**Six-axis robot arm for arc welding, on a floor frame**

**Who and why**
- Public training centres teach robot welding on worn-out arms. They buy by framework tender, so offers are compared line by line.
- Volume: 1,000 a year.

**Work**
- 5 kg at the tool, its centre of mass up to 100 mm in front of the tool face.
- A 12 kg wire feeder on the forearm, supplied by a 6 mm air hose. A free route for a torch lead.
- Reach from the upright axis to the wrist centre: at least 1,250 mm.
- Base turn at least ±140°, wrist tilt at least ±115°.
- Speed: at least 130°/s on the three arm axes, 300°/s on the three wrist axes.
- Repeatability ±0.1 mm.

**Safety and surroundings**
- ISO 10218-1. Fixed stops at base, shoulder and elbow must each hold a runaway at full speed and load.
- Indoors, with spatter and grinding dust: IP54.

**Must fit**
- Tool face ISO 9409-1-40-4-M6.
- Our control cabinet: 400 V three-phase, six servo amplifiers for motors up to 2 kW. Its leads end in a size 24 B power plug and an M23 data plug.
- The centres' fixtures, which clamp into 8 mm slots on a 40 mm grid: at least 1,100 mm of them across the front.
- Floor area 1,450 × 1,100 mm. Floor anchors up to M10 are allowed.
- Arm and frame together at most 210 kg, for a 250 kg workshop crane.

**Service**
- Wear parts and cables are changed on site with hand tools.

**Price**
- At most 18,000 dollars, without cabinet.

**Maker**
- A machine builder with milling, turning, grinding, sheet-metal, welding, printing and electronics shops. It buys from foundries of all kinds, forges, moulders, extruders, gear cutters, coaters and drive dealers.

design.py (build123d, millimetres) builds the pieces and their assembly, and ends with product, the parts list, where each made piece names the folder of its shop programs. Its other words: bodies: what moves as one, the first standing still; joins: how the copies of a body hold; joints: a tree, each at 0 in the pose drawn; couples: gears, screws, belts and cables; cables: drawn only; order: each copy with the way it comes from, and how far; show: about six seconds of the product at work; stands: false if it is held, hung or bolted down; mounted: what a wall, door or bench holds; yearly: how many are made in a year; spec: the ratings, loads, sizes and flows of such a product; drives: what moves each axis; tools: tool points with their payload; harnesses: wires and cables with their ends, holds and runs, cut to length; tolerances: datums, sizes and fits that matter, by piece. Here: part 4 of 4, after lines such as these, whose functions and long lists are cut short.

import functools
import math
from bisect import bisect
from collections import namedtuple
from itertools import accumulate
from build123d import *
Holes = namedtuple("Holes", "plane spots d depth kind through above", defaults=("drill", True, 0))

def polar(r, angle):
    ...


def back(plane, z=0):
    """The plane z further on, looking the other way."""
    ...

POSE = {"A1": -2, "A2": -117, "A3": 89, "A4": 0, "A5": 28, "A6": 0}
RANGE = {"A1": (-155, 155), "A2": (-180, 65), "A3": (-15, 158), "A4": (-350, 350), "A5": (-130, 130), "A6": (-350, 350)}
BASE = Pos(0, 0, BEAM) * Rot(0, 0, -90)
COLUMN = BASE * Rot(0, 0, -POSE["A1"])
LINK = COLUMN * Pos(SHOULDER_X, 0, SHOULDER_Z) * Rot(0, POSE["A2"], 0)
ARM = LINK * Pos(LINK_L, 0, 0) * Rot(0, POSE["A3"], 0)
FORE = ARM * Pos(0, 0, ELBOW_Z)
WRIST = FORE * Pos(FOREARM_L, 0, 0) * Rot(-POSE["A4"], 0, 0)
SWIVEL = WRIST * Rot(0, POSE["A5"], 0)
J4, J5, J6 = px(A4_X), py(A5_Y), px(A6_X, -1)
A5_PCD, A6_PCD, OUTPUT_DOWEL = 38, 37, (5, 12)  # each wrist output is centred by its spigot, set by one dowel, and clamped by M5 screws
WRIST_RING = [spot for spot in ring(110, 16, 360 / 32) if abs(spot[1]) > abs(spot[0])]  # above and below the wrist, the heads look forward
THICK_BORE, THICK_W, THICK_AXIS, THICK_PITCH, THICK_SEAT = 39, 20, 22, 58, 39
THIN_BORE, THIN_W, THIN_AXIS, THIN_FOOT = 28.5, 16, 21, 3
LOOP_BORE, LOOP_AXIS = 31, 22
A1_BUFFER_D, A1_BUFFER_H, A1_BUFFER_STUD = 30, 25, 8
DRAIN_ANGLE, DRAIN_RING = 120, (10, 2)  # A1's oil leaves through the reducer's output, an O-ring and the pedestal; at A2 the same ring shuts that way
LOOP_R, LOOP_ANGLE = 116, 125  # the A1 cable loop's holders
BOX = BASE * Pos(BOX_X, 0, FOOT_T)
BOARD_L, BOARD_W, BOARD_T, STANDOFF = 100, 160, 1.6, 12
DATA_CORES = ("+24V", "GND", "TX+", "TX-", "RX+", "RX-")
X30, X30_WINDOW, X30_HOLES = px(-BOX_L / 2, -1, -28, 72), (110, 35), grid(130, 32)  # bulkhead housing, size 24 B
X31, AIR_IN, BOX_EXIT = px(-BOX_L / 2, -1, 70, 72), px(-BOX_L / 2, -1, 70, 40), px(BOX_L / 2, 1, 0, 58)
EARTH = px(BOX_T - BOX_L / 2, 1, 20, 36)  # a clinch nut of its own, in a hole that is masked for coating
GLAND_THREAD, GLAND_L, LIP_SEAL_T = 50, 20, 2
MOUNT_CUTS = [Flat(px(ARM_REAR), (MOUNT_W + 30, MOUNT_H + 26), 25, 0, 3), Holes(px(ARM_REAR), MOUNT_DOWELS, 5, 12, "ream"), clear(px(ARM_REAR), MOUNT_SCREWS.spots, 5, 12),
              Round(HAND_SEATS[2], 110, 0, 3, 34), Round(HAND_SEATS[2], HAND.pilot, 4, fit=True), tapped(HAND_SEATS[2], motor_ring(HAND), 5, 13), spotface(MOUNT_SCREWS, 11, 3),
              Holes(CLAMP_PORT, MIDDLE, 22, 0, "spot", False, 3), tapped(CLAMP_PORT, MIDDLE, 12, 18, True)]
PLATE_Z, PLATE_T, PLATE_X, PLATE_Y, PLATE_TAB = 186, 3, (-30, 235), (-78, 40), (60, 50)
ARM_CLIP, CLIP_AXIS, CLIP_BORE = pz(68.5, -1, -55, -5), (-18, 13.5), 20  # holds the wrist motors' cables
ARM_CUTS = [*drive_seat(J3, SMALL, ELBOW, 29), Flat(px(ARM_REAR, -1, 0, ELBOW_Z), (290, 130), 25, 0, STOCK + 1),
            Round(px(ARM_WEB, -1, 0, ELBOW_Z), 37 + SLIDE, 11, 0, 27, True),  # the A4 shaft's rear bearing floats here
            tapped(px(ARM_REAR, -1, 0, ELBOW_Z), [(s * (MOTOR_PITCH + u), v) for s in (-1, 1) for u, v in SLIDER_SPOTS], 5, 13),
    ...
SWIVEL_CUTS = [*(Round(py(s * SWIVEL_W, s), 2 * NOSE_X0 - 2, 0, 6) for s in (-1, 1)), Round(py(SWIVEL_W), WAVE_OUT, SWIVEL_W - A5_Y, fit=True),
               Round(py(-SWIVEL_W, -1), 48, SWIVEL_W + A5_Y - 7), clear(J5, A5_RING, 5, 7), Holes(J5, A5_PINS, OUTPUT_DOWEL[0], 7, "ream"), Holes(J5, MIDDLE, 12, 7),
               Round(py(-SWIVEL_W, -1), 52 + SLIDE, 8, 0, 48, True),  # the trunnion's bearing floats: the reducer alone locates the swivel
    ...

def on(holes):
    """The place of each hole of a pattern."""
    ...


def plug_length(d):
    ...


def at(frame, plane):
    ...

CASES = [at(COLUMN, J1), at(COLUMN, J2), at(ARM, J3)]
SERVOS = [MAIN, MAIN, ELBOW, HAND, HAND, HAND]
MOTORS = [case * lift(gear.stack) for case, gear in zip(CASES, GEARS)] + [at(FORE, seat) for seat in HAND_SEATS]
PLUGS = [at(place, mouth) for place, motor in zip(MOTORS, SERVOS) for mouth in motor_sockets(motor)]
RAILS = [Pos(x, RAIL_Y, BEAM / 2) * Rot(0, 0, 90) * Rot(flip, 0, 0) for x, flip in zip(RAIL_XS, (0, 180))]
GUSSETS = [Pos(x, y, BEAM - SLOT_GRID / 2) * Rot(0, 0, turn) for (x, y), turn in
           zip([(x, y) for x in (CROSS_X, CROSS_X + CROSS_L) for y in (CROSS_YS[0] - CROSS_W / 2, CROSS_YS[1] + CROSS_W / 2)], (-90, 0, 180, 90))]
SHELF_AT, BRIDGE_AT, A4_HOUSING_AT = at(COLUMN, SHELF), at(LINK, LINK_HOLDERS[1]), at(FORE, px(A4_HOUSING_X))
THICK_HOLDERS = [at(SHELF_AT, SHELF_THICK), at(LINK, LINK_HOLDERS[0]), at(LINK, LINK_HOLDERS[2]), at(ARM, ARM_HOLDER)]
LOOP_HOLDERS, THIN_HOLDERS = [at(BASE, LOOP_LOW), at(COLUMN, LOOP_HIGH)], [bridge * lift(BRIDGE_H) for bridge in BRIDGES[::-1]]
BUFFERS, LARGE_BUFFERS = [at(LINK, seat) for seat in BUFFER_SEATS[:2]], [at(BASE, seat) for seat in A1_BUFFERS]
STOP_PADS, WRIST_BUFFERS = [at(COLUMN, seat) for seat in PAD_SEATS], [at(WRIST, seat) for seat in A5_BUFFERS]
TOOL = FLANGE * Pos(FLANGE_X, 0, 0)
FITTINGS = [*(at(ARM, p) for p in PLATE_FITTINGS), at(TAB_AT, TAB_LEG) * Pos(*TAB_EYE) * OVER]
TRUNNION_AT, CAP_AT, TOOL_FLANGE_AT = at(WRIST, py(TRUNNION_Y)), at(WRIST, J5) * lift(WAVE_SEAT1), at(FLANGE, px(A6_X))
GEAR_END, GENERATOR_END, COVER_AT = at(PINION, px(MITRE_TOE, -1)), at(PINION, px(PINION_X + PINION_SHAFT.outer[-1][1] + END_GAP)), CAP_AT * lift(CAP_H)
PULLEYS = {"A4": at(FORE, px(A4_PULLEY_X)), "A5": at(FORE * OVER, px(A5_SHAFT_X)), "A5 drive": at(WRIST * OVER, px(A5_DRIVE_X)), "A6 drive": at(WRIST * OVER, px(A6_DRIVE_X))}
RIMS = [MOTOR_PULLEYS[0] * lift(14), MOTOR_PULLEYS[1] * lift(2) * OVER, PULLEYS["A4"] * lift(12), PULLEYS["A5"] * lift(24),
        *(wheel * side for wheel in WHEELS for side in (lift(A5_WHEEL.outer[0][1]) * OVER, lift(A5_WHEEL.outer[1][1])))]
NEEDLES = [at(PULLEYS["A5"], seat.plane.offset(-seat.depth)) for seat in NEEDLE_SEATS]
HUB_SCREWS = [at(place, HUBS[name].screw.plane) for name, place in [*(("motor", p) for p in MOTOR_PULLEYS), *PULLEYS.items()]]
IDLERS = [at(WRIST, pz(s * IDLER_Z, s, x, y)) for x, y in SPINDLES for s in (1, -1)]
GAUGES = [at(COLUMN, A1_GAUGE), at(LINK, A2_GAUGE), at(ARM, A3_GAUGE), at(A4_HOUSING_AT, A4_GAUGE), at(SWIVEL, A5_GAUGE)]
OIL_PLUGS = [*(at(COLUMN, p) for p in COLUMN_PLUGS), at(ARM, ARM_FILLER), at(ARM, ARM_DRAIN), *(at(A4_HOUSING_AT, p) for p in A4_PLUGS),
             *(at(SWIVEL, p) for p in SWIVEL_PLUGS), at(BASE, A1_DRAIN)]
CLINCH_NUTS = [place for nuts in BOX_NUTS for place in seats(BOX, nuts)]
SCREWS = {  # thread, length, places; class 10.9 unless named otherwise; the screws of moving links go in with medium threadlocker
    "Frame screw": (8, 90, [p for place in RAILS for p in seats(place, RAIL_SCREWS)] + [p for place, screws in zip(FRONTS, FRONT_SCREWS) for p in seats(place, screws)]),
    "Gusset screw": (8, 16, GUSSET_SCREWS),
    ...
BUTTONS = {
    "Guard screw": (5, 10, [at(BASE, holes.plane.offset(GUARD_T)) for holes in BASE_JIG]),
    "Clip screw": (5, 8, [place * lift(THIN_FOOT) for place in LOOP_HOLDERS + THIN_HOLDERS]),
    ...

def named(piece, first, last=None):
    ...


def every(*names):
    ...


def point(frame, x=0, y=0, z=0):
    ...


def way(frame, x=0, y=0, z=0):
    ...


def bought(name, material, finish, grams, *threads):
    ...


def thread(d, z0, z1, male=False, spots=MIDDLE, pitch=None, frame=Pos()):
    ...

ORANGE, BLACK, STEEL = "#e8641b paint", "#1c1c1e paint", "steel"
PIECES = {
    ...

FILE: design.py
    "Air coupling": bought("self-sealing push-in coupling 6 mm with M25x1.5 cap nut", "brass", "nickel", 55, thread(25, -PLATE_T, -12, pitch=1.5)),
    "Fitting nut": bought("lock nut M25x1.5", "PA6", "black plastic", 3, thread(25, 0, 6, pitch=1.5)),
    "Gusset": bought("profile angle bracket, slot 8", "aluminium", "aluminium", 85), "Slot nut": bought("T-slot nut 8 M8", STEEL, "zinc steel", 14, thread(8, 0, -6)),
    "Lifting eye": bought("eye bolt DIN 580 M12", STEEL, ORANGE, 180, thread(12, 0, -19, True)),
    "Oil plug": bought("screw plug M10 with sealing ring", STEEL, "zinc steel", 10, thread(10, 0, -9, True)),
    "Gauge cartridge": bought("mastering gauge cartridge M8 with sprung pin and cap", STEEL, "zinc steel", 16, thread(8, 0, -8, True)),
    "Buffer": bought("stop buffer 20x13 with M6 stud", "TPU", "white plastic", 9, thread(6, 0, -8, True)),
    "Large buffer": bought("polyurethane stop buffer 30x25 with M8 stud", "TPU", "white plastic", 32, thread(A1_BUFFER_STUD, 0, -10, True)),
    "Wrist buffer": bought("polyurethane stop buffer 20x10, 80 Shore A, with M6 stud", "TPU", "black plastic", 8, thread(6, 0, -8, True)),
    "Stop pad": bought("polyurethane block buffer 36x26x20 on a steel plate", "TPU", "#e8641b plastic", 38),
    "Blanking plug": bought("threaded blanking plug M12", "PA6", "black plastic", 2, thread(12, 0, -6, True)),
    "Base bolt": {"bought": "ISO4017 M16x90"}, "Base washer": {"bought": "ISO7089 M16"}, "Output washer": {"bought": "ISO7089 M12"}, "Dog washer": {"bought": "ISO7089 M12"},
    "Wheel washer": {"bought": "ISO7089 M4"}, "Spindle washer": {"bought": "ISO7089 M4"}, "Shaft washer": {"bought": "ISO7089 M3"},
    "Gear washer": bought("large washer ISO 7093 6.4x18x1.6", STEEL, "zinc steel", 2.8), "Generator washer": bought("large washer ISO 7093 4.3x12x1", STEEL, "zinc steel", 0.8),
    "Mount dowel": {"bought": "ISO2338 5x16"}, "Tool dowel": {"bought": "ISO2338 6x14"}, "Output dowel": {"bought": "ISO2338 {}x{}".format(*OUTPUT_DOWEL)},
    "Earth lock washer": bought("serrated lock washer DIN 6798 A 4.3", STEEL, "zinc steel", 0.2),  # their teeth bite through the paint, and earth lid and base
    "Box lock washer": bought("serrated lock washer DIN 6798 A 5.3", STEEL, "zinc steel", 0.3),
    "Cable gland": bought("split EMC cable gland M50x1.5, IP65, with a sealing insert for 13 cables", "brass", "nickel", 210, thread(GLAND_THREAD, 0, -9, True, pitch=1.5)),
    "Gland nut": bought("EMC lock nut M50x1.5 with cutting teeth", "brass", "nickel", 28, thread(GLAND_THREAD, 0, 5, pitch=1.5)),
    "Lid seal": bought("self-adhesive EPDM foam tape 8x5", "foam", "black rubber", 1), "Mount seal": bought("self-adhesive EPDM foam tape 10x8", "foam", "black rubber", 1),
    "Drain O-ring": {"bought": "ORING {}x{}".format(*DRAIN_RING)},
    "Standoff": {"bought": f"STANDOFF M3x{STANDOFF}"}, "Clinch nut": {"bought": "CLINCH M4"},
    **{name: {"bought": f"ISO4762 M{d}x{length}"} for name, (d, length, _) in SCREWS.items()},
    **{name: {"bought": f"ISO7380 M{d}x{length}"} for name, (d, length, _) in BUTTONS.items()}}
for painted in ("Main case screw", "Elbow case screw", "Main output screw", "Output washer", "Elbow output screw", "Wrist screw", "Nose screw", "Tube screw"):
    PIECES[painted]["finish"] = ORANGE
for plated in ("Tool screw", "Holder screw", "Plate screw", "Bracket screw", "Cover screw", "Tongue screw", "Guard screw"):
    PIECES[plated]["finish"] = "zinc steel"
for strong in ("Swivel screw", "Flange screw", "Hub screw"):  # M5 at 9 N m, M3 at 2 N m
    PIECES[strong]["bought"] += " 12.9"

UNITS = [("Main", 1), ("Main", 2), ("Elbow", 1), ("Wrist", 1), ("Wrist", 2), ("Wrist", 3)]  # size and copy of each axis's drive


def part_of(axis, *parts):
    """The copies of an axis's motor or reducer."""
    size, k = UNITS[axis - 1]
    count = {"motor bearing": 2, "output bearing": 2, "cycloid disc": 2, "crankshaft": 3}
    return [copy for part in parts for copy in named(f"{size} {part}", (k - 1) * count.get(part, 1) + 1, k * count.get(part, 1))]


PLUG_NAMES = named("Large plug", 1, 6) + named("Small plug", 1, 6)
STATOR = ("motor case", "motor stator", "motor brake", "motor resolver", "motor bearing")
CASE, CARRIER = ("gear case", "output bearing", "lip seal"), ("gear carrier", "cycloid disc", "crankshaft")


def inner(name, *numbers):
    return [f"Bearing {name} inner-{k}" for k in numbers]


def outer(name, *numbers):
    return [f"Bearing {name} outer-{k}" for k in numbers]


BODIES = {
    "base": ["Base-1"],
    "column": ["Column-1", "Lifting eye-1", "Conduit shelf-1", "Holder bridge-2", "Thick holder-1", "Loop holder-2", "Thin holder-1", *named("Clip screw", 2, 3), *named("Large plug", 1, 4), "Gauge cartridge-1", *named("Oil plug", 1, 3),
               *(c for axis in (1, 2) for c in part_of(axis, *STATOR, *CASE, "motor seal", "O-ring", "pilot O-ring")), "Stop dog-1", *named("Dog washer", 1, 2), *named("Stop pad", 1, 2),
               *every("Pad screw", "Tongue screw", "Main case screw", "Main motor screw", "Dog screw", "Shelf screw", "Shelf holder screw")],
    "link arm": ["Link arm-1", "Drain O-ring-2", "Holder bridge-1", "Thin holder-2", "Clip screw-4", "Clamp ring-1", "Gauge cartridge-2", *named("Buffer", 1, 2), *named("Thick holder", 2, 3), *named("Holder screw", 1, 4), *named("Holder screw", 7, 8),
                 *part_of(2, *CARRIER), *part_of(3, *CARRIER), *named("Main output screw", 7, 12), *named("Output washer", 1, 6), *every("Elbow output screw")],
    "arm": ["Arm housing-1", "Motor mount-1", "Dress plate-1", "Entry bracket-1", "A4 housing-1", "A4 gear hub-1", "Thick holder-4", "Conduit end-1", "Hose clip-1", "Air coupling-1", "Blanking plug-1", "Cable clip-1", *named("Mount dowel", 1, 2), *named("Rear belt", 1, 2), *named("Holder screw", 5, 6),
            *named("Conduit fitting", 1, 2), "Fitting nut-1", *named("Large plug", 5, 6), *named("Small plug", 1, 6), *named("Gauge cartridge", 3, 4), *outer("6805", 1, 2),
            *named("Motor plate", 1, 2), *named("Mount seal", 1, 2), *named("Oil plug", 4, 7), "A4 lip seal-1",
            *part_of(3, *CASE, "motor seal", "O-ring", "pilot O-ring"), *(c for axis in (3, 4, 5, 6) for c in part_of(axis, *STATOR)),
            *every("Elbow case screw", "Elbow motor screw", "Wrist motor screw", "Mount screw", "Tube screw", "A4 hub screw", "Plate screw", "Bracket screw", "Cable clip screw")],
    "wrist": ["Wrist body-1", "Wrist cover-1", "Cover gasket-1", *named("Wrist buffer", 1, 2), "A4 gear output-1", "A5 gear case-1", "Trunnion-1", "Trunnion shim-1", "A5 cap-1", "Bearing cover-1", "A5 belt-1", "A6 belt-1", "A4 lip seal-2",
              *named("Idler spacer", 1, 2), *named("Idler spindle", 1, 2), *named("Idler sleeve", 1, 2), *named("Spindle washer", 1, 2), *inner("688", 1, 2, 3, 4), *outer("6803", 2), *outer("6802", 1, 2), *outer("686", 1), *inner("61808", 1),
              *every("Wrist screw", "Rear wrist screw", "Trunnion screw", "Cap screw", "Bearing cover screw", "Cover screw", "Spindle screw")],
    "swivel": ["Swivel housing-1", "A5 gear output-1", "A6 gear case-1", "Bearing retainer-1", "Gauge cartridge-5", *named("Oil plug", 8, 9), *outer("61808", 1), *outer("6802", 3, 4),
               "Swivel ring-1", "Pinion housing-1", "Pinion shim-1", "Output dowel-1", *every("Swivel screw", "Retainer screw", "Nose screw")],
    "flange": ["Tool flange-1", "A6 gear output-1", "Output dowel-2", "Tool angle-1", "Tool dowel-1", "Conduit tab-1", "Conduit fitting-3", "Fitting nut-2", *every("Flange screw", "Tool screw", "Tab screw")],
    **{f"A{axis} rotor": [*part_of(axis, "motor rotor", "input gear"), f"Input gear screw-{axis}"] for axis in (1, 2, 3)},
    **{f"A{k + 3} rotor": [f"Wrist motor rotor-{k}", f"Motor pulley-{k}", f"Pulley flange-{k}", f"Hub screw-{k}"] for k in (1, 2)},
    "A4 shaft": ["A4 shaft-1", "A4 pulley-1", "Pulley flange-3", "Hub screw-3", "A4 wave generator-1", *inner("6805", 1, 2), *outer("6803", 1)],
    "A5 shaft": ["A5 shaft-1", "A5 pulley-1", "Pulley flange-4", "A5 drive pulley-1", *named("Needle bearing", 1, 2), *named("Hub screw", 4, 5), *inner("6803", 1, 2), *outer("688", 5)],
    "A6 shaft": ["A6 shaft-1", "Wrist motor rotor-3", "Coupling-1", "A6 drive pulley-1", "Hub screw-6", *inner("688", 5)],
    "A5 input": ["Cross shaft-1", "A5 wheel-1", *named("Pulley flange", 5, 6), "Wheel washer-1", "Wheel screw-1", "Shaft washer-1", "Shaft screw-1", "A5 wave generator-1", *inner("688", 6), *inner("686", 1)],
    "A6 wheel": ["A6 wheel-1", *named("Pulley flange", 7, 8), "Mitre gear-1", *inner("6802", 1, 2), *outer("688", 6)],
    "A6 input": ["Pinion shaft-1", "Mitre gear-2", "Gear washer-1", "Gear screw-1", "A6 wave generator-1", "Generator washer-1", "Generator screw-1", *inner("6802", 3, 4)],
    **{f"idler {k}": [f"Idler-{k}", *outer("688", k)] for k in (1, 2, 3, 4)}}

BEARING_FITS = [*(("6805", k, "A4 shaft-1", None) for k in (1, 2)), ("6803", 1, None, "A4 pulley-1"), ("6803", 2, "A5 shaft-1", None),  # None: that ring slides
                *(("6802", k, "A6 wheel-1", "Trunnion-1") for k in (1, 2)), *(("6802", k, "Pinion shaft-1", "Pinion housing-1") for k in (3, 4)),
                ("686", 1, "Cross shaft-1", None), ("61808", 1, "Trunnion-1", None)]
PRESSED = [*(pair for name, k, shaft, seat in BEARING_FITS for pair in ((*inner(name, k), shaft), (*outer(name, k), seat)) if all(pair)),
           *zip(outer("688", *range(1, 7)), [*named("Idler", 1, 4), "A5 drive pulley-1", "A6 wheel-1"]),  # their inner rings are slip fits
           *((copy, "Connector box-1") for copy in named("Standoff", 1, 6) + named("Clinch nut", 1, len(CLINCH_NUTS))),
           *((copy, "Arm housing-1") for copy in named("Mount dowel", 1, 2)), ("Tool dowel-1", "Tool flange-1"), *((copy, "A5 shaft-1") for copy in named("Needle bearing", 1, 2)),
           *zip(named("Output dowel", 1, 2), ["A5 gear output-1", "A6 gear output-1"])]
CLAMPED = [*((f"Motor pulley-{k}", f"Wrist motor rotor-{k}") for k in (1, 2)), ("A4 pulley-1", "A4 shaft-1"), ("A5 pulley-1", "A5 shaft-1"),
           ("A5 drive pulley-1", "A5 shaft-1"), ("A6 drive pulley-1", "A6 shaft-1")]
GLUED = [("Mitre gear-1", "A6 wheel-1"),  # flats carry the torque, and retaining compound takes up the play
         ("A4 wave generator-1", "A4 shaft-1"), ("A5 wave generator-1", "Cross shaft-1"),
         *((copy, "Box lid-1") for copy in named("Lid seal", 1, 2)), *((copy, "Motor mount-1") for copy in named("Mount seal", 1, 2))]
CRIMPED = zip(named("Pulley flange", 1, 8), [*named("Motor pulley", 1, 2), "A4 pulley-1", "A5 pulley-1", *["A5 wheel-1"] * 2, *["A6 wheel-1"] * 2])  # the hub's rolled edge isn't drawn
JOINS = [*([*pair, "press"] for pair in PRESSED), *([*pair, "glue"] for pair in GLUED), *([*pair, "crimp"] for pair in CRIMPED), *([*pair, "clamp"] for pair in CLAMPED),
         ["Coupling-1", "Wrist motor rotor-3", "clamp"], ["Coupling-1", "A6 shaft-1", "clamp"], ["Thick holder-4", "Conduit end-1", "clamp"], ["Hose clip-1", "Conduit end-1", "clamp"]]
DOWEL_POSITION, DOWELLED = 0.02, {"Swivel housing": SWIVEL_CUTS, "Arm housing": ARM_CUTS, "Motor mount": MOUNT_CUTS}
TOLERANCES = {piece: {"features": [{"at": point(place, z=-3), "size": "H7", "position": DOWEL_POSITION} for cut in cuts if isinstance(cut, Holes) and cut.kind == "ream" for place in on(cut)]}
              for piece, cuts in DOWELLED.items()}


def hinge(name, parent, child, frame, **axis):
    limits = {"range": [end - POSE[name] for end in RANGE[name]]} if name in RANGE else {}
    return {"name": name, "type": "hinge", "on": parent, "moves": child, "at": point(frame), "axis": way(frame, **axis), **limits}

# The ranges are the bare robot's. The controller narrows A2 over the front beam, and A4 to A6 while the tool conduit is fitted
# It also keeps the wrist motors off the column and the box: behind A2 -135 it holds A3 above 0, and behind A2 -160 above 75
# The A6 shaft runs in its motor and in the A5 shaft, the A6 wheel in the trunnion; each is hinged to the link that its turns are counted from
JOINTS = [hinge("A1", "base", "column", CASES[0], z=-1), hinge("A2", "column", "link arm", CASES[1], z=1), hinge("A3", "link arm", "arm", CASES[2], z=1),
          hinge("A4", "arm", "wrist", at(FORE, J4), z=-1), hinge("A5", "wrist", "swivel", WRIST, y=1), hinge("A6", "swivel", "flange", at(SWIVEL, J6), z=1),
          *(hinge(f"A{k + 1} rotor", parent, f"A{k + 1} rotor", MOTORS[k], z=1) for k, parent in enumerate(("column", "column", "arm", "arm", "arm"))),
          hinge("A4 shaft", "arm", "A4 shaft", PULLEYS["A4"], z=-1), hinge("A5 shaft", "wrist", "A5 shaft", PULLEYS["A5 drive"], z=-1), hinge("A6 shaft", "arm", "A6 shaft", MOTORS[5], z=1),
          hinge("A5 input", "wrist", "A5 input", WRIST, y=1), hinge("A6 wheel", "swivel", "A6 wheel", TRUNNION_AT, z=1), hinge("A6 input", "swivel", "A6 input", SWIVEL, x=-1),
          *(hinge(f"idler {k + 1}", "wrist", f"idler {k + 1}", place, z=1) for k, place in enumerate(IDLERS))]
# Each ratio holds with the other axes at rest. The A5 motor also follows A4, and the A6 motor A4 and A5, as the controller works out
COUPLES = [*({"follows": f"A{axis} rotor", "drive": f"A{axis}", "ratio": ratio, "between": part_of(axis, "input gear", "crankshaft")[:2], "unit": True} for axis, ratio in ((1, 121), (2, 121), (3, -105))),
           {"follows": "A4 shaft", "drive": "A4", "ratio": 101, "between": ["A4 wave generator-1", "A4 gear output-1"], "unit": True},
           {"follows": "A5 input", "drive": "A5", "ratio": -80, "between": ["A5 wave generator-1", "A5 gear output-1"], "unit": True},
           {"follows": "A6 input", "drive": "A6", "ratio": -30, "between": ["A6 wave generator-1", "A6 gear output-1"], "unit": True},
           {"follows": "A6 wheel", "drive": "A6 input", "ratio": -1, "between": ["Mitre gear-1", "Mitre gear-2"]},
           {"follows": "A4 rotor", "drive": "A4 shaft", "between": ["Motor pulley-1", "A4 pulley-1"], "belt": "Rear belt-1"},
           {"follows": "A5 shaft", "drive": "A5 input", "between": ["A5 drive pulley-1", "A5 wheel-1"], "belt": "A5 belt-1"},
           {"follows": "A5 rotor", "drive": "A5 shaft", "between": ["Motor pulley-2", "A5 pulley-1"], "belt": "Rear belt-2"},
           {"follows": "A6 shaft", "drive": "A6 wheel", "between": ["A6 drive pulley-1", "A6 wheel-1"], "belt": "A6 belt-1"}]
RATINGS = [(600, 1500, 154), (600, 1500, 154), (167, 412, 228), (60, 157, 343), (34, 74, 384), (15, 27, 721)]  # N m rated and peak, degrees a second
DRIVES = [{"joint": f"A{k}", "by": part_of(k, "motor case", "motor rotor"), "rated": rated, "peak": peak, "speed": speed, "brake": True, **({"with": f"A{k - 1}"} if k > 4 else {})}
          for k, (rated, peak, speed) in enumerate(RATINGS, 1)]


# ------------------------------------------------------------------ order of assembly
def put(what, frame=None, travel=40, **side):
    step = {"put": [what] if isinstance(what, str) else what}
    return {**step, "from": way(frame, **(side or {"z": 1})), "travel": travel} if frame is not None else step


def lead(what, frame, *moves):
    return {**put(what), "path": [way(frame, *move) for move in moves]}


def threaded(belt):
    return {**put(belt), "in_place": "threaded"}


def each(piece, places, numbers, travel=30, **side):
    return [put(f"{piece}-{k}", places[k - 1], travel, **side) for k in numbers]


def drive(name, first=1, last=None):
    _, length, places = (SCREWS | BUTTONS)[name]
    return put(named(name, first, last or len(places)), places[first - 1], length + 2)


def group(name, *steps):
    return {"group": name, "steps": list(steps)}


def rings(name, k):
    return inner(name, k) + outer(name, k)


def fit_reducer(axis, screws):
    return [group(f"A{axis} reducer", put(part_of(axis, *CASE, *CARRIER)), put(part_of(axis, "O-ring"), CASES[axis - 1])), put(f"@A{axis} reducer", CASES[axis - 1], 60, z=-1), screws]


def fit_pulley(pulley, k, side):
    return [group(f"pulley {k}", put(pulley), put(f"Pulley flange-{k}", RIMS[k - 1])), put(f"@pulley {k}", FORE, x=side), drive("Hub screw", k, k)]


def fit_motor(axis, screws):
    place = MOTORS[axis - 1]
    ends = {4: fit_pulley("Motor pulley-1", 1, 1), 5: fit_pulley("Motor pulley-2", 2, 1), 6: []}
    end = ends[axis] if axis in ends else [put(part_of(axis, "pilot O-ring"), place, z=-1), put(part_of(axis, "input gear"), place, z=-1), drive("Input gear screw", axis, axis)]
    seal = [] if axis in ends else ["motor seal"]
    return [group(f"A{axis} motor", put(part_of(axis, *STATOR, *seal, "motor rotor")), *end), put(f"@A{axis} motor", place, 260), screws]


def flanged(wheel, first):
    return group(wheel, put(f"{wheel}-1"), *each("Pulley flange", RIMS, (first, first + 1), 40))


def fit_idlers(pair):
    top, bottom = ([group(f"idler {k}", put(f"Idler-{k}"), put(rings("688", k), IDLERS[k - 1])), put(f"@idler {k}", IDLERS[k - 1])] for k in (2 * pair - 1, 2 * pair))
    return [group(f"idler pair {pair}", put(f"Idler spacer-{pair}"), *top, *bottom, put(f"Idler sleeve-{pair}", WRIST, z=-1)), lead(f"@idler pair {pair}", WRIST, (0, 0, 2), (0, -60, 0))]


ORDER = [
    put(named("Cross beam", 1, 2)), put(named("Nut plate", 1, 4), Pos(), z=-1),
    put(["Slot nut-2", "Slot nut-3"], Pos(), 60, x=-1), put(["Slot nut-5", "Slot nut-8"], Pos(), 60, x=1),
    *each("Side rail", RAILS, (1, 2), y=1), drive("Frame screw", 1, 4), drive("Frame screw", 5, 8),
    put(["Slot nut-1", "Slot nut-6"], Pos(), 260, y=-1), put(["Slot nut-4", "Slot nut-7"], Pos(), 260, y=1),
    put(["Left front beam-1", "Right front beam-1"], Pos(), y=-1), drive("Frame screw", 9, 16),
    put(named("Gusset", 1, 4), Pos(), 50), *(lead(f"Gusset screw-{k + 1}", GUSSETS[k // 2], (17 * (k % 2), 17 * (1 - k % 2), 0), (50, 50, 0), (0, 0, 60)) for k in range(8)),
    group("turntable", put("Column-1"), *fit_reducer(1, drive("Main case screw", 1, 16)), put("Loop holder-2", LOOP_HOLDERS[1]), put("Clip screw-2", LOOP_HOLDERS[1], 50),
          group("foot", put("Base-1"), put("Loop holder-1", BASE), put("Clip screw-1", BASE, 50), put("Drain O-ring-1", BASE), put("Oil plug-10", OIL_PLUGS[9], 14),
                put("Stop block-1", BASE, x=1), drive("Stop screw")),
          put("@foot", BASE, z=-1), drive("Main output screw", 1, 6)),
    put("@turntable", BASE), put(named("Base washer", 1, 4), BASE), put(named("Base bolt", 1, 4), BASE, 60),
    *each("Oil plug", OIL_PLUGS, (1, 2, 3), 14), *fit_motor(1, drive("Main motor screw", 1, 4)), *fit_reducer(2, drive("Main case screw", 17, 32)), *fit_motor(2, drive("Main motor screw", 5, 8)),
    put("Gauge cartridge-1", GAUGES[0], 16), put("Lifting eye-1", COLUMN), drive("Tongue screw"), *each("Stop pad", STOP_PADS, (1, 2), 40), *(drive("Pad screw", k, k) for k in (1, 2)),
    put("Right rear guard-1", BASE, 170, y=-1), *(drive("Guard screw", k, k) for k in (7, 8, 9)),
    put("Conduit shelf-1", SHELF_AT), drive("Shelf screw"), put(["Thick holder-1", "Holder bridge-2"], SHELF_AT), drive("Shelf holder screw"), put("Thin holder-1", SHELF_AT), put("Clip screw-3", SHELF_AT, 50),
    group("link", put("Link arm-1"), put("Drain O-ring-2", LINK, y=1)),
    put("@link", LINK, y=-1), put(named("Output washer", 1, 6), LINK, 90, y=-1), drive("Main output screw", 7, 12), *each("Buffer", BUFFERS, (1, 2), 12), put("Gauge cartridge-2", GAUGES[1], 16),
    put(["Thick holder-2", "Thick holder-3", "Holder bridge-1"], BRIDGE_AT), drive("Holder screw", 1, 4), drive("Holder screw", 7, 8), put("Thin holder-2", BRIDGE_AT), put("Clip screw-4", BRIDGE_AT, 50),
    group("elbow", put("Arm housing-1"), *fit_reducer(3, drive("Elbow case screw")), *each("Oil plug", OIL_PLUGS, (4, 5), 14), put("Gauge cartridge-3", GAUGES[2], 16),
          put("Cable clip-1", ARM, z=-1), drive("Cable clip screw")),
    put("@elbow", ARM, y=1), put("Clamp ring-1", LINK, 70, y=-1), drive("Elbow output screw"), *fit_motor(3, drive("Elbow motor screw")),
    # The wrist, its reducer and the three shafts are one unit, built in view on the bench and pushed into the arm from the front.
    group("in-line wrist", put("Wrist body-1"), *each("Wrist buffer", WRIST_BUFFERS, (1, 2)),
          group("swivel", put("Swivel housing-1"), *each("Oil plug", OIL_PLUGS, (8, 9), 14)), put("@swivel", SWIVEL, 110, x=1),
          group("A5 reducer", put(["A5 gear case-1", "A5 gear output-1", "A5 wave generator-1"]), put("Output dowel-1", WRIST, y=-1)),
          put("@A5 reducer", WRIST, y=1), put("Swivel ring-1", WRIST, 100, y=-1), put(every("Swivel screw"), WRIST, 100, y=-1), put("A5 cap-1", WRIST, y=1), drive("Cap screw"),
          group("pinion unit", put("Pinion housing-1"),
                group("pinion", put("Pinion shaft-1"), put(rings("6802", 3), SWIVEL, x=-1), put(rings("6802", 4), SWIVEL, x=1)), put("@pinion", SWIVEL, 70, x=1),
                put("Mitre gear-2", SWIVEL, x=-1), put("Gear washer-1", GEAR_END), drive("Gear screw")),
          put("Pinion shim-1", SWIVEL, x=1), put("@pinion unit", SWIVEL, 80, x=1), put("Bearing retainer-1", SWIVEL, x=1), drive("Retainer screw"),
          group("trunnion", put("Trunnion-1"), put(rings("6802", 1), WRIST, y=-1), put(rings("61808", 1), WRIST, y=1),
                flanged("A6 wheel", 7), put("@A6 wheel", WRIST, y=-1), put(rings("6802", 2), WRIST, y=1), put("Mitre gear-1", WRIST, y=1), put(rings("688", 6), WRIST, y=-1)),
          put("Trunnion shim-1", WRIST, y=-1), put("@trunnion", WRIST, 60, y=-1), drive("Trunnion screw"),  # the backlash is read at the pinion's free end, and the two shims changed to suit
          put("A6 wave generator-1", SWIVEL, x=1), put("Generator washer-1", GENERATOR_END), drive("Generator screw"),
          group("A6 reducer", put(["A6 gear case-1", "A6 gear output-1"]), put("Output dowel-2", SWIVEL, x=1)),
          put("@A6 reducer", SWIVEL, x=1), drive("Nose screw"), group("pinned flange", put("Tool flange-1"), put("Tool dowel-1", TOOL, x=1)), put("@pinned flange", SWIVEL, x=1), drive("Flange screw"),
          put("Cross shaft-1", WRIST, 140, y=-1), put(rings("686", 1), COVER_AT), put("Shaft washer-1", COVER_AT), drive("Shaft screw"), put("Bearing cover-1", COVER_AT), drive("Bearing cover screw"),
          group("A5 drive", put("A5 drive pulley-1"), put(rings("688", 5), WRIST, x=1)), lead("@A5 drive", WRIST, (14, 0, 0), (0, -90, 0)), put("A6 drive pulley-1", WRIST, 90, y=-1),
          put("Gauge cartridge-5", GAUGES[4], 16),
          group("middle shaft", put("A5 shaft-1"), *each("Needle bearing", NEEDLES, (1, 2), 80), put(rings("6803", 2), FORE, x=1)), put("@middle shaft", FORE, x=-1), put("Hub screw-5", HUB_SCREWS[4], 70),
          put("A6 shaft-1", FORE, 660, x=-1), put("Hub screw-6", HUB_SCREWS[5], 70),
          put(["A4 gear hub-1", "A4 gear output-1", "A4 wave generator-1", *named("A4 lip seal", 1, 2)], FORE, 600, x=-1), drive("Rear wrist screw"),
          *(lead(f"Wrist screw-{k}", WRIST, (17, 0, 0), (0, *spot)) for k, spot in enumerate(WRIST_RING, 1)),
          group("outer shaft", put("A4 shaft-1"), put(rings("6805", 2), FORE, x=1)), put("@outer shaft", FORE, 600, x=-1),
          put("A4 housing-1", FORE, 600, x=-1), drive("A4 hub screw"),  # with liquid gasket round the oil ways
          put(rings("6805", 1), FORE, 90, x=-1),  # pressed on while vee jaws hold the tube
          *each("Oil plug", OIL_PLUGS, (6, 7), 14), put("Gauge cartridge-4", GAUGES[3], 16),
          *fit_idlers(2), *fit_idlers(1), put(named("Idler spindle", 1, 2), WRIST, 95),
          threaded("A5 belt-1"), threaded("A6 belt-1"),  # the A5 belt passes over the A6 drive pulley first, and hangs slack until the A6 belt is on
          flanged("A5 wheel", 5), put("@A5 wheel", WRIST, y=-1), put("Wheel washer-1", WRIST, y=-1), drive("Wheel screw"),  # the wheel is laid in its belt, and both go onto the hexagon
          put(named("Spindle washer", 1, 2), WRIST, z=-1), drive("Spindle screw"),  # each spindle is first turned by its hexagon until its belt is tight
          put("Cover gasket-1", WRIST, y=-1), put("Wrist cover-1", WRIST, y=-1), drive("Cover screw")),
    put("@in-line wrist", FORE, 500, x=1), *(lead(f"Tube screw-{k + 1}", A4_HOUSING_AT, (0, 0, 27), (*polar(25, 90 * k), 0)) for k in range(4)),
    group("pulley 3", put("A4 pulley-1"), put("Pulley flange-3", RIMS[2]), put(rings("6803", 1), FORE, x=-1)), put("@pulley 3", FORE, 90, x=-1), lead("Hub screw-3", PULLEYS["A4"], (38, 0, 0), (0, 0, -60)),
    *fit_pulley("A5 pulley-1", 4, -1), put("Coupling-1", FORE, x=-1), threaded("Rear belt-1"), threaded("Rear belt-2"),
    put(named("Motor plate", 1, 2), FORE, x=-1), drive("Mount screw", 5, 10),  # slid inward at first, and locked once the belts are tight
    *(step for k in (0, 1) for step in fit_motor(4 + k, drive("Wrist motor screw", 4 * k + 1, 4 * k + 4))),
    put(named("Mount dowel", 1, 2), FORE, x=-1), group("bell", put("Motor mount-1"), put("Mount seal-1", FORE, y=1), put("Mount seal-2", FORE, y=-1)), put("@bell", FORE, 220, x=-1), drive("Mount screw", 1, 4),
    *fit_motor(6, drive("Wrist motor screw", 9, 12)), put("Blanking plug-1", FORE),
    group("tool", put("Tool angle-1"), group("tab", put("Conduit tab-1"), put("Conduit fitting-3", FITTINGS[2]), put("Fitting nut-2", FITTINGS[2], z=-1)), put("@tab", TOOL, x=-1), drive("Tab screw")),
    put("@tool", TOOL, x=1), drive("Tool screw"),
    group("dress", put("Dress plate-1"), put("Conduit fitting-1", FITTINGS[0]), put("Air coupling-1", FITTINGS[0], 12, z=-1)), put("@dress", ARM, 80), drive("Plate screw"),
    put("Entry bracket-1", ARM), drive("Bracket screw"), put("Conduit fitting-2", FITTINGS[1]), lead("Fitting nut-1", FITTINGS[1], (0, 0, -9), (0, 40, 0)),
    group("arm holder", put("Thick holder-4"), put("Conduit end-1", ARM, y=1), put("Hose clip-1", ARM, y=1)), put("@arm holder", ARM, 80, y=-1), drive("Holder screw", 5, 6),
    group("box", put("Connector box-1"), put(named("Standoff", 1, 6), BOX, z=-1), *each("Clinch nut", CLINCH_NUTS, range(1, len(CLINCH_NUTS) + 1), 5),
          put(["Motor socket-1", "Data socket-1", "Air union-1"], BOX, x=-1), drive("Socket screw"), put(["Data socket nut-1", "Air union nut-1"], BOX, 14, x=1), put("Earth lock washer-1", BOX, 5, x=1), drive("Earth screw"),
          put("Cable gland-1", BOX, 20, x=-1), put("Gland nut-1", BOX, 14, x=1)),
    put("Stop dog-1", COLUMN, x=-1), put(named("Dog washer", 1, 2), COLUMN), drive("Dog screw"),
    put("@box", BOX, x=-1), put(named("Box lock washer", 1, 4), BOX), drive("Box screw"), put("Resolver board-1", BOX, 120), drive("Board screw"),
    *(lead(plug, place, (0, 0, 12), (20, 0, 0)) for plug, place in zip(PLUG_NAMES, PLUGS)),
    put("Front guard-1", BASE, 170, x=1), *(drive("Guard screw", k, k) for k in (1, 2, 3)), *each("Large buffer", LARGE_BUFFERS, (1, 2), 12),
    put(named("Lip gasket", 1, 2), BOX),
    group("lid", put("Box lid-1"), put("Lid seal-1", BOX, y=-1), put("Lid seal-2", BOX, y=1)), lead("@lid", BOX, (0, 0, 30), (-180, 0, 0)), put(named("Earth lock washer", 2, 7), BOX), drive("Lid screw"),
    put("Left rear guard-1", BASE, 170, y=1), *(drive("Guard screw", k, k) for k in (4, 5, 6))]


# ------------------------------------------------------------------ wiring
# The cabinet holds the supply (3 x 400 V, 7.3 kVA), the six inverters, the brake outputs and the emergency stop, which cuts them all.
# Motor socket, one module an axis: U, V, W and PE from that axis's inverter (A1, A2 4.7 A; A3 2.2 A; A4 to A6 1.1 A), and 24 V 0.7 A for its brake.
# Data socket: 24 V 0.3 A for the resolver board, which makes 15 V, 5 V and 3.3 V, and the RS-422 link.
# Resolver board J2 to J7: the resolver (7 V, 50 mA, from a bridge of its own) and the winding's thermistor of A1 to A6.
# Every screen is earthed in the gland and in its plug's shell; the resolver screens' drain wires go on to the board's earthed standoffs.
def resolver_cores(axis):
    """Four twisted pairs, and the drain wire."""
    return *(f"{pair}{axis}{sign}" for pair in ("EXC", "SIN", "COS") for sign in "+-"), f"TEMP{axis}", "GND", "SCREEN"


def end(copy, by, frame, z=0, x=0, y=0, **more):
    return {"on": copy, "by": by, "at": point(frame, x, y, z), "out": way(frame, z=1), "row": way(frame, y=1), **more}


def holder(size, k):
    places, axis = {"Thick": (THICK_HOLDERS, THICK_AXIS), "Thin": (THIN_HOLDERS, THIN_AXIS), "Loop": (LOOP_HOLDERS, LOOP_AXIS)}[size]
    return {"by": f"{size} holder-{k}", "at": point(places[k - 1], z=axis), "along": way(places[k - 1], x=1)}


def breakout(frame, spot, along):
    return {"at": point(frame, *spot), "along": way(frame, *along)}


def led(frame, *spots):
    return [point(frame, *spot) for spot in spots]


def axis_ends(axis):
    case, d = part_of(axis, "motor case")[0], SERVOS[axis - 1].plug
    plugs = {f"{name} {axis}": end(case, f"M{d} {pins}", PLUGS[k], plug_length(d), drawn=PLUG_NAMES[k], keyed="coded insert and axis label")
             for name, pins, k in (("motor", 6, 2 * axis - 2), ("resolver", 9, 2 * axis - 1))}
    return {**plugs, f"module {axis}": end("Motor socket-1", "ferrule", SOCKET_BACK, x=15 * (axis - 3.5), pitch=4.5),
            f"input {axis}": {"board": "Resolver board-1", "ref": f"J{axis + 1}", "keyed": "axis label"}}


def axis_cables(axis):
    amps, (section, d) = (4.7, 4.7, 2.2, 1.1, 1.1, 1.1)[axis - 1], (0.75, 8.1) if axis < 4 else (0.5, 7.2)
    power = [(f"U{axis}", "brown", amps), (f"V{axis}", "black", amps), ("PE", "green-yellow", 0), (f"BRAKE{axis}+", "red", 0.7), (f"BRAKE{axis}-", "blue", 0.7), (f"W{axis}", "grey", amps)]
    return [{"kind": f"6x{section} screened robot cable 600 V", "d": d, "from": f"module {axis}", "to": f"motor {axis}",
             "cores": [[net, str(pin), str(pin), colour, load] for pin, (net, colour, load) in enumerate(power, 1)]},
            {"kind": "9x0.14 screened robot cable, four twisted pairs and drain", "d": 5.7, "from": f"input {axis}", "to": f"resolver {axis}",
             "cores": [[net, str(pin), str(pin), colour, 0.05] for pin, (net, colour) in enumerate(zip(resolver_cores(axis), COLOURS), 1)]}]


COLOURS = ("white", "brown", "green", "yellow", "grey", "pink", "blue", "red", "black")  # DIN 47100
SOCKET_BACK = at(BOX, back(X30, -12))
A1_LOOP = led(BASE, *((*polar(LOOP_R, angle), z) for angle, z in ((100, 44), (72, 44), (45, 48), (16, 74), (4, 128), (16, 185), (45, 211), (72, 213), (100, 213))))
CABLE_SET = {
    "name": "Cable set", "after": PLUG_NAMES[-1],
    "ends": {**{name: some for axis in range(1, 7) for name, some in axis_ends(axis).items()},
             "air in": end("Air union-1", "fitting", at(BOX, back(AIR_IN, -12))), "air out": end("Air coupling-1", "fitting", FITTINGS[0], -4)},
    "holds": {"box": breakout(BOX, (52, 0, 58), (1, 0, 0)), "gland": {"by": "Cable gland-1", **breakout(BOX, (70, 0, 58), (1, 0, 0))},
              "loop low": holder("Loop", 1), "loop high": holder("Loop", 2),
              "column": breakout(COLUMN, (-126, 0, 278), (0, -0.3, 1)), "shelf": holder("Thick", 1), "air shelf": holder("Thin", 1),
              "link low": holder("Thick", 2), "link high": holder("Thick", 3), "air link": holder("Thin", 2), "arm": holder("Thick", 4),
              "plate": {"by": "Conduit fitting-1", **breakout(FITTINGS[0], (0, 0, 16), (0, 0, 1))},
              "elbow": breakout(ARM, (66, 26, 56), (-1, 0, 0)), "rear": {"by": "Cable clip-1", **breakout(at(ARM, ARM_CLIP), (0, *CLIP_AXIS), (-1, 0, 0))}},
    "runs": [*([f"module {axis}", length, "box"] for axis, length in enumerate((142, 136, 130, 125, 120, 125), 1)),
             *([f"input {axis}", length, "box"] for axis, length in enumerate((136, 121, 114, 114, 121, 132), 1)), ["air in", 160, "box"],
             ["box", 18, "gland", 166, *led(BASE, (-150, 5, 73), (-122, 32, 62), (-100, 66, 49)), "loop low"],
             {"via": ["loop low", 630, *A1_LOOP, "loop high"], "cover": "braid"},
             ["loop high", 157, *led(COLUMN, (-94, 66, 212), (-110, 36, 219), (-121, 12, 248)), "column"],
             ["column", 233, *led(COLUMN, (-135, 5, 352), (-115, 60, 413)), "motor 1"], ["column", 293, *led(COLUMN, (-150, 5, 388), (-145, 60, 473)), "resolver 1"],
             ["column", 378, *led(COLUMN, (-120, 15, 330), (-85, 92, 335), (0, 135, 320)), "motor 2"], ["column", 395, *led(COLUMN, (-125, 20, 335), (-90, 123, 335), (0, 191, 320)), "resolver 2"],
             {"via": ["column", 292, *led(COLUMN, (-132, -32, 313), (-155, -100, 312), (-160, -168, 292), (-128, -210, 274)), "shelf"], "cover": "braid"},
             {"via": ["column", 365, *led(COLUMN, (-146, -25, 308), (-178, -100, 300), (-178, -188, 285), (-125, -252, 268)), "air shelf"], "cover": "sleeve"},
             {"via": ["shelf", 700, *led(COLUMN, (25, -224, 210), (125, -243, 300), (120, -250, 480)), "link low", 60, "link high",
                      498, *led(LINK, (412, -252, -13), (465, -246, -57), (505, -240, -108), (548, -230, -150), (595, -208, -170), (635, -172, -162)), "arm"], "cover": "conduit 29"},
             {"via": ["air shelf", 720, *led(COLUMN, (40, -269, 200), (130, -290, 300), (115, -298, 495)), "air link",
                      630, *led(LINK, (398, -296, -12), (463, -285, -57), (513, -275, -118), (565, -264, -179), (629, -245, -219), (694, -212, -228), (744, -165, -212)), "plate"], "cover": "conduit 21"}, ["plate", 20, "air out"],
             {"via": ["arm", 145, *led(ARM, (133, -35, 56), (115, 8, 52)), "elbow"], "cover": "sleeve"}, ["elbow", 123, "rear"],
             ["elbow", 355, *led(ARM, (0, 34, 55), (-58, 30, 35), (-68, 0, -30), (-35, -10, -82), (5, -2, -80)), "motor 3"],
             ["elbow", 320, *led(ARM, (0, 44, 55), (-58, 44, 35), (-66, 32, -30), (-35, 42, -70)), "resolver 3"],
             *(["rear", length, f"{name} {axis}"] for name, lengths in (("motor", (152, 133, 150)), ("resolver", (212, 176, 220))) for axis, length in enumerate(lengths, 4))],
    "cables": [*(cable for axis in range(1, 7) for cable in axis_cables(axis)), {"kind": "PU hose 6x4", "d": 6, "from": "air in", "to": "air out"}]}
DATA_LEAD = {
    "name": "Data lead", "after": "Board screw-6",
    "ends": {"socket": end("Data socket-1", "solder", at(BOX, back(X31, -12)), pitch=2.4), "board": {"board": "Resolver board-1", "ref": "J1"}},
    "runs": [{"via": ["socket", 90, "board"], "cover": "twisted"}],
    "wires": [[net, f"socket.{pin}", f"board.{pin}", f"AWG24 {colour}", 0.3] for pin, (net, colour) in enumerate(zip(DATA_CORES, ("red", "black", *COLOURS[2:])), 1)]}
EARTH_LEAD = {
    "name": "Earth lead", "after": "Board screw-6",
    "ends": {"socket": end("Motor socket-1", "ferrule", SOCKET_BACK, x=49, y=8),
             "stud": {"on": "Earth screw-1", "by": "ring M4", "at": point(at(BOX, EARTH), z=2.5), "out": way(BOX, y=1), "row": way(BOX, x=1)}},
    "runs": [["socket", 80, "stud"]], "wires": [["PE", "socket.1", "stud.1", "1.5 mm2 green-yellow"]]}
TOOL_CONDUIT = [(196, 17, 233), (225, 12, 281), (252, -5, 327), (288, -42, 363), (323, -97, 378), (348, -157, 364), (362, -206, 321), (375, -227, 259), (396, -212, 199),
                (431, -169, 162), (476, -119, 160), (525, -77, 182), (577, -43, 200), (635, -10, 206), (692, 2, 197), (734, 7, 171)]  # empty, until a torch is fitted

product = {
    "name": "KR 5 arc six-axis robot on a profile frame",
    "yearly": 1000,
    "pieces": PIECES,
    "bodies": BODIES,
    "joins": JOINS,
    "tolerances": TOLERANCES,
    "joints": JOINTS,
    "couples": COUPLES,
    "drives": DRIVES,
    "tools": [{"on": "Tool flange-1", "at": point(TOOL), "payload_kg": 5},
              {"on": "Dress plate-1", "at": point(ARM, 60, 0, PLATE_Z + PLATE_T), "payload_kg": 12}],  # the wire feeder
    "order": ORDER,
    "harnesses": [CABLE_SET, DATA_LEAD, EARTH_LEAD],
    "cables": [{"d": 28, "finish": "black plastic",  # the tool conduit: corrugated, hollow and of fixed length
                "through": [["arm", point(FITTINGS[1], z=12), way(FITTINGS[1], z=1)], *(["arm", spot] for spot in led(ARM, *TOOL_CONDUIT[:-4])),
                            *(["wrist", spot] for spot in led(ARM, *TOOL_CONDUIT[-4:-2])), ["swivel", point(ARM, *TOOL_CONDUIT[-2])], ["flange", point(ARM, *TOOL_CONDUIT[-1])],
                            ["flange", point(FITTINGS[2], z=12), way(FITTINGS[2], z=-1)]]}],
    "show": [{"move": {"A1": 50, "A2": 45, "A3": 10, "A5": 30}, "seconds": 1.2},
             {"move": {"A1": -35, "A2": 55, "A3": -5, "A4": -35, "A6": 60}, "seconds": 2, "steady": True},
             {"move": {"A1": -110, "A2": 25, "A3": -25, "A4": 25, "A5": -40, "A6": -60}, "seconds": 1.5},
             {"move": dict.fromkeys(POSE, 0), "seconds": 1.3}],
    "stands": False,
    "mounted": ["Side rail-1", "Side rail-2"],  # held down by the site's four floor anchors through the cross beams, which aren't drawn
    "spec": {"grams": 128000 + 50000,
             "volts": 400, "watts": 2000, "ip": 54, "mates": [["Tool flange-1", "PCD 40"]]}}
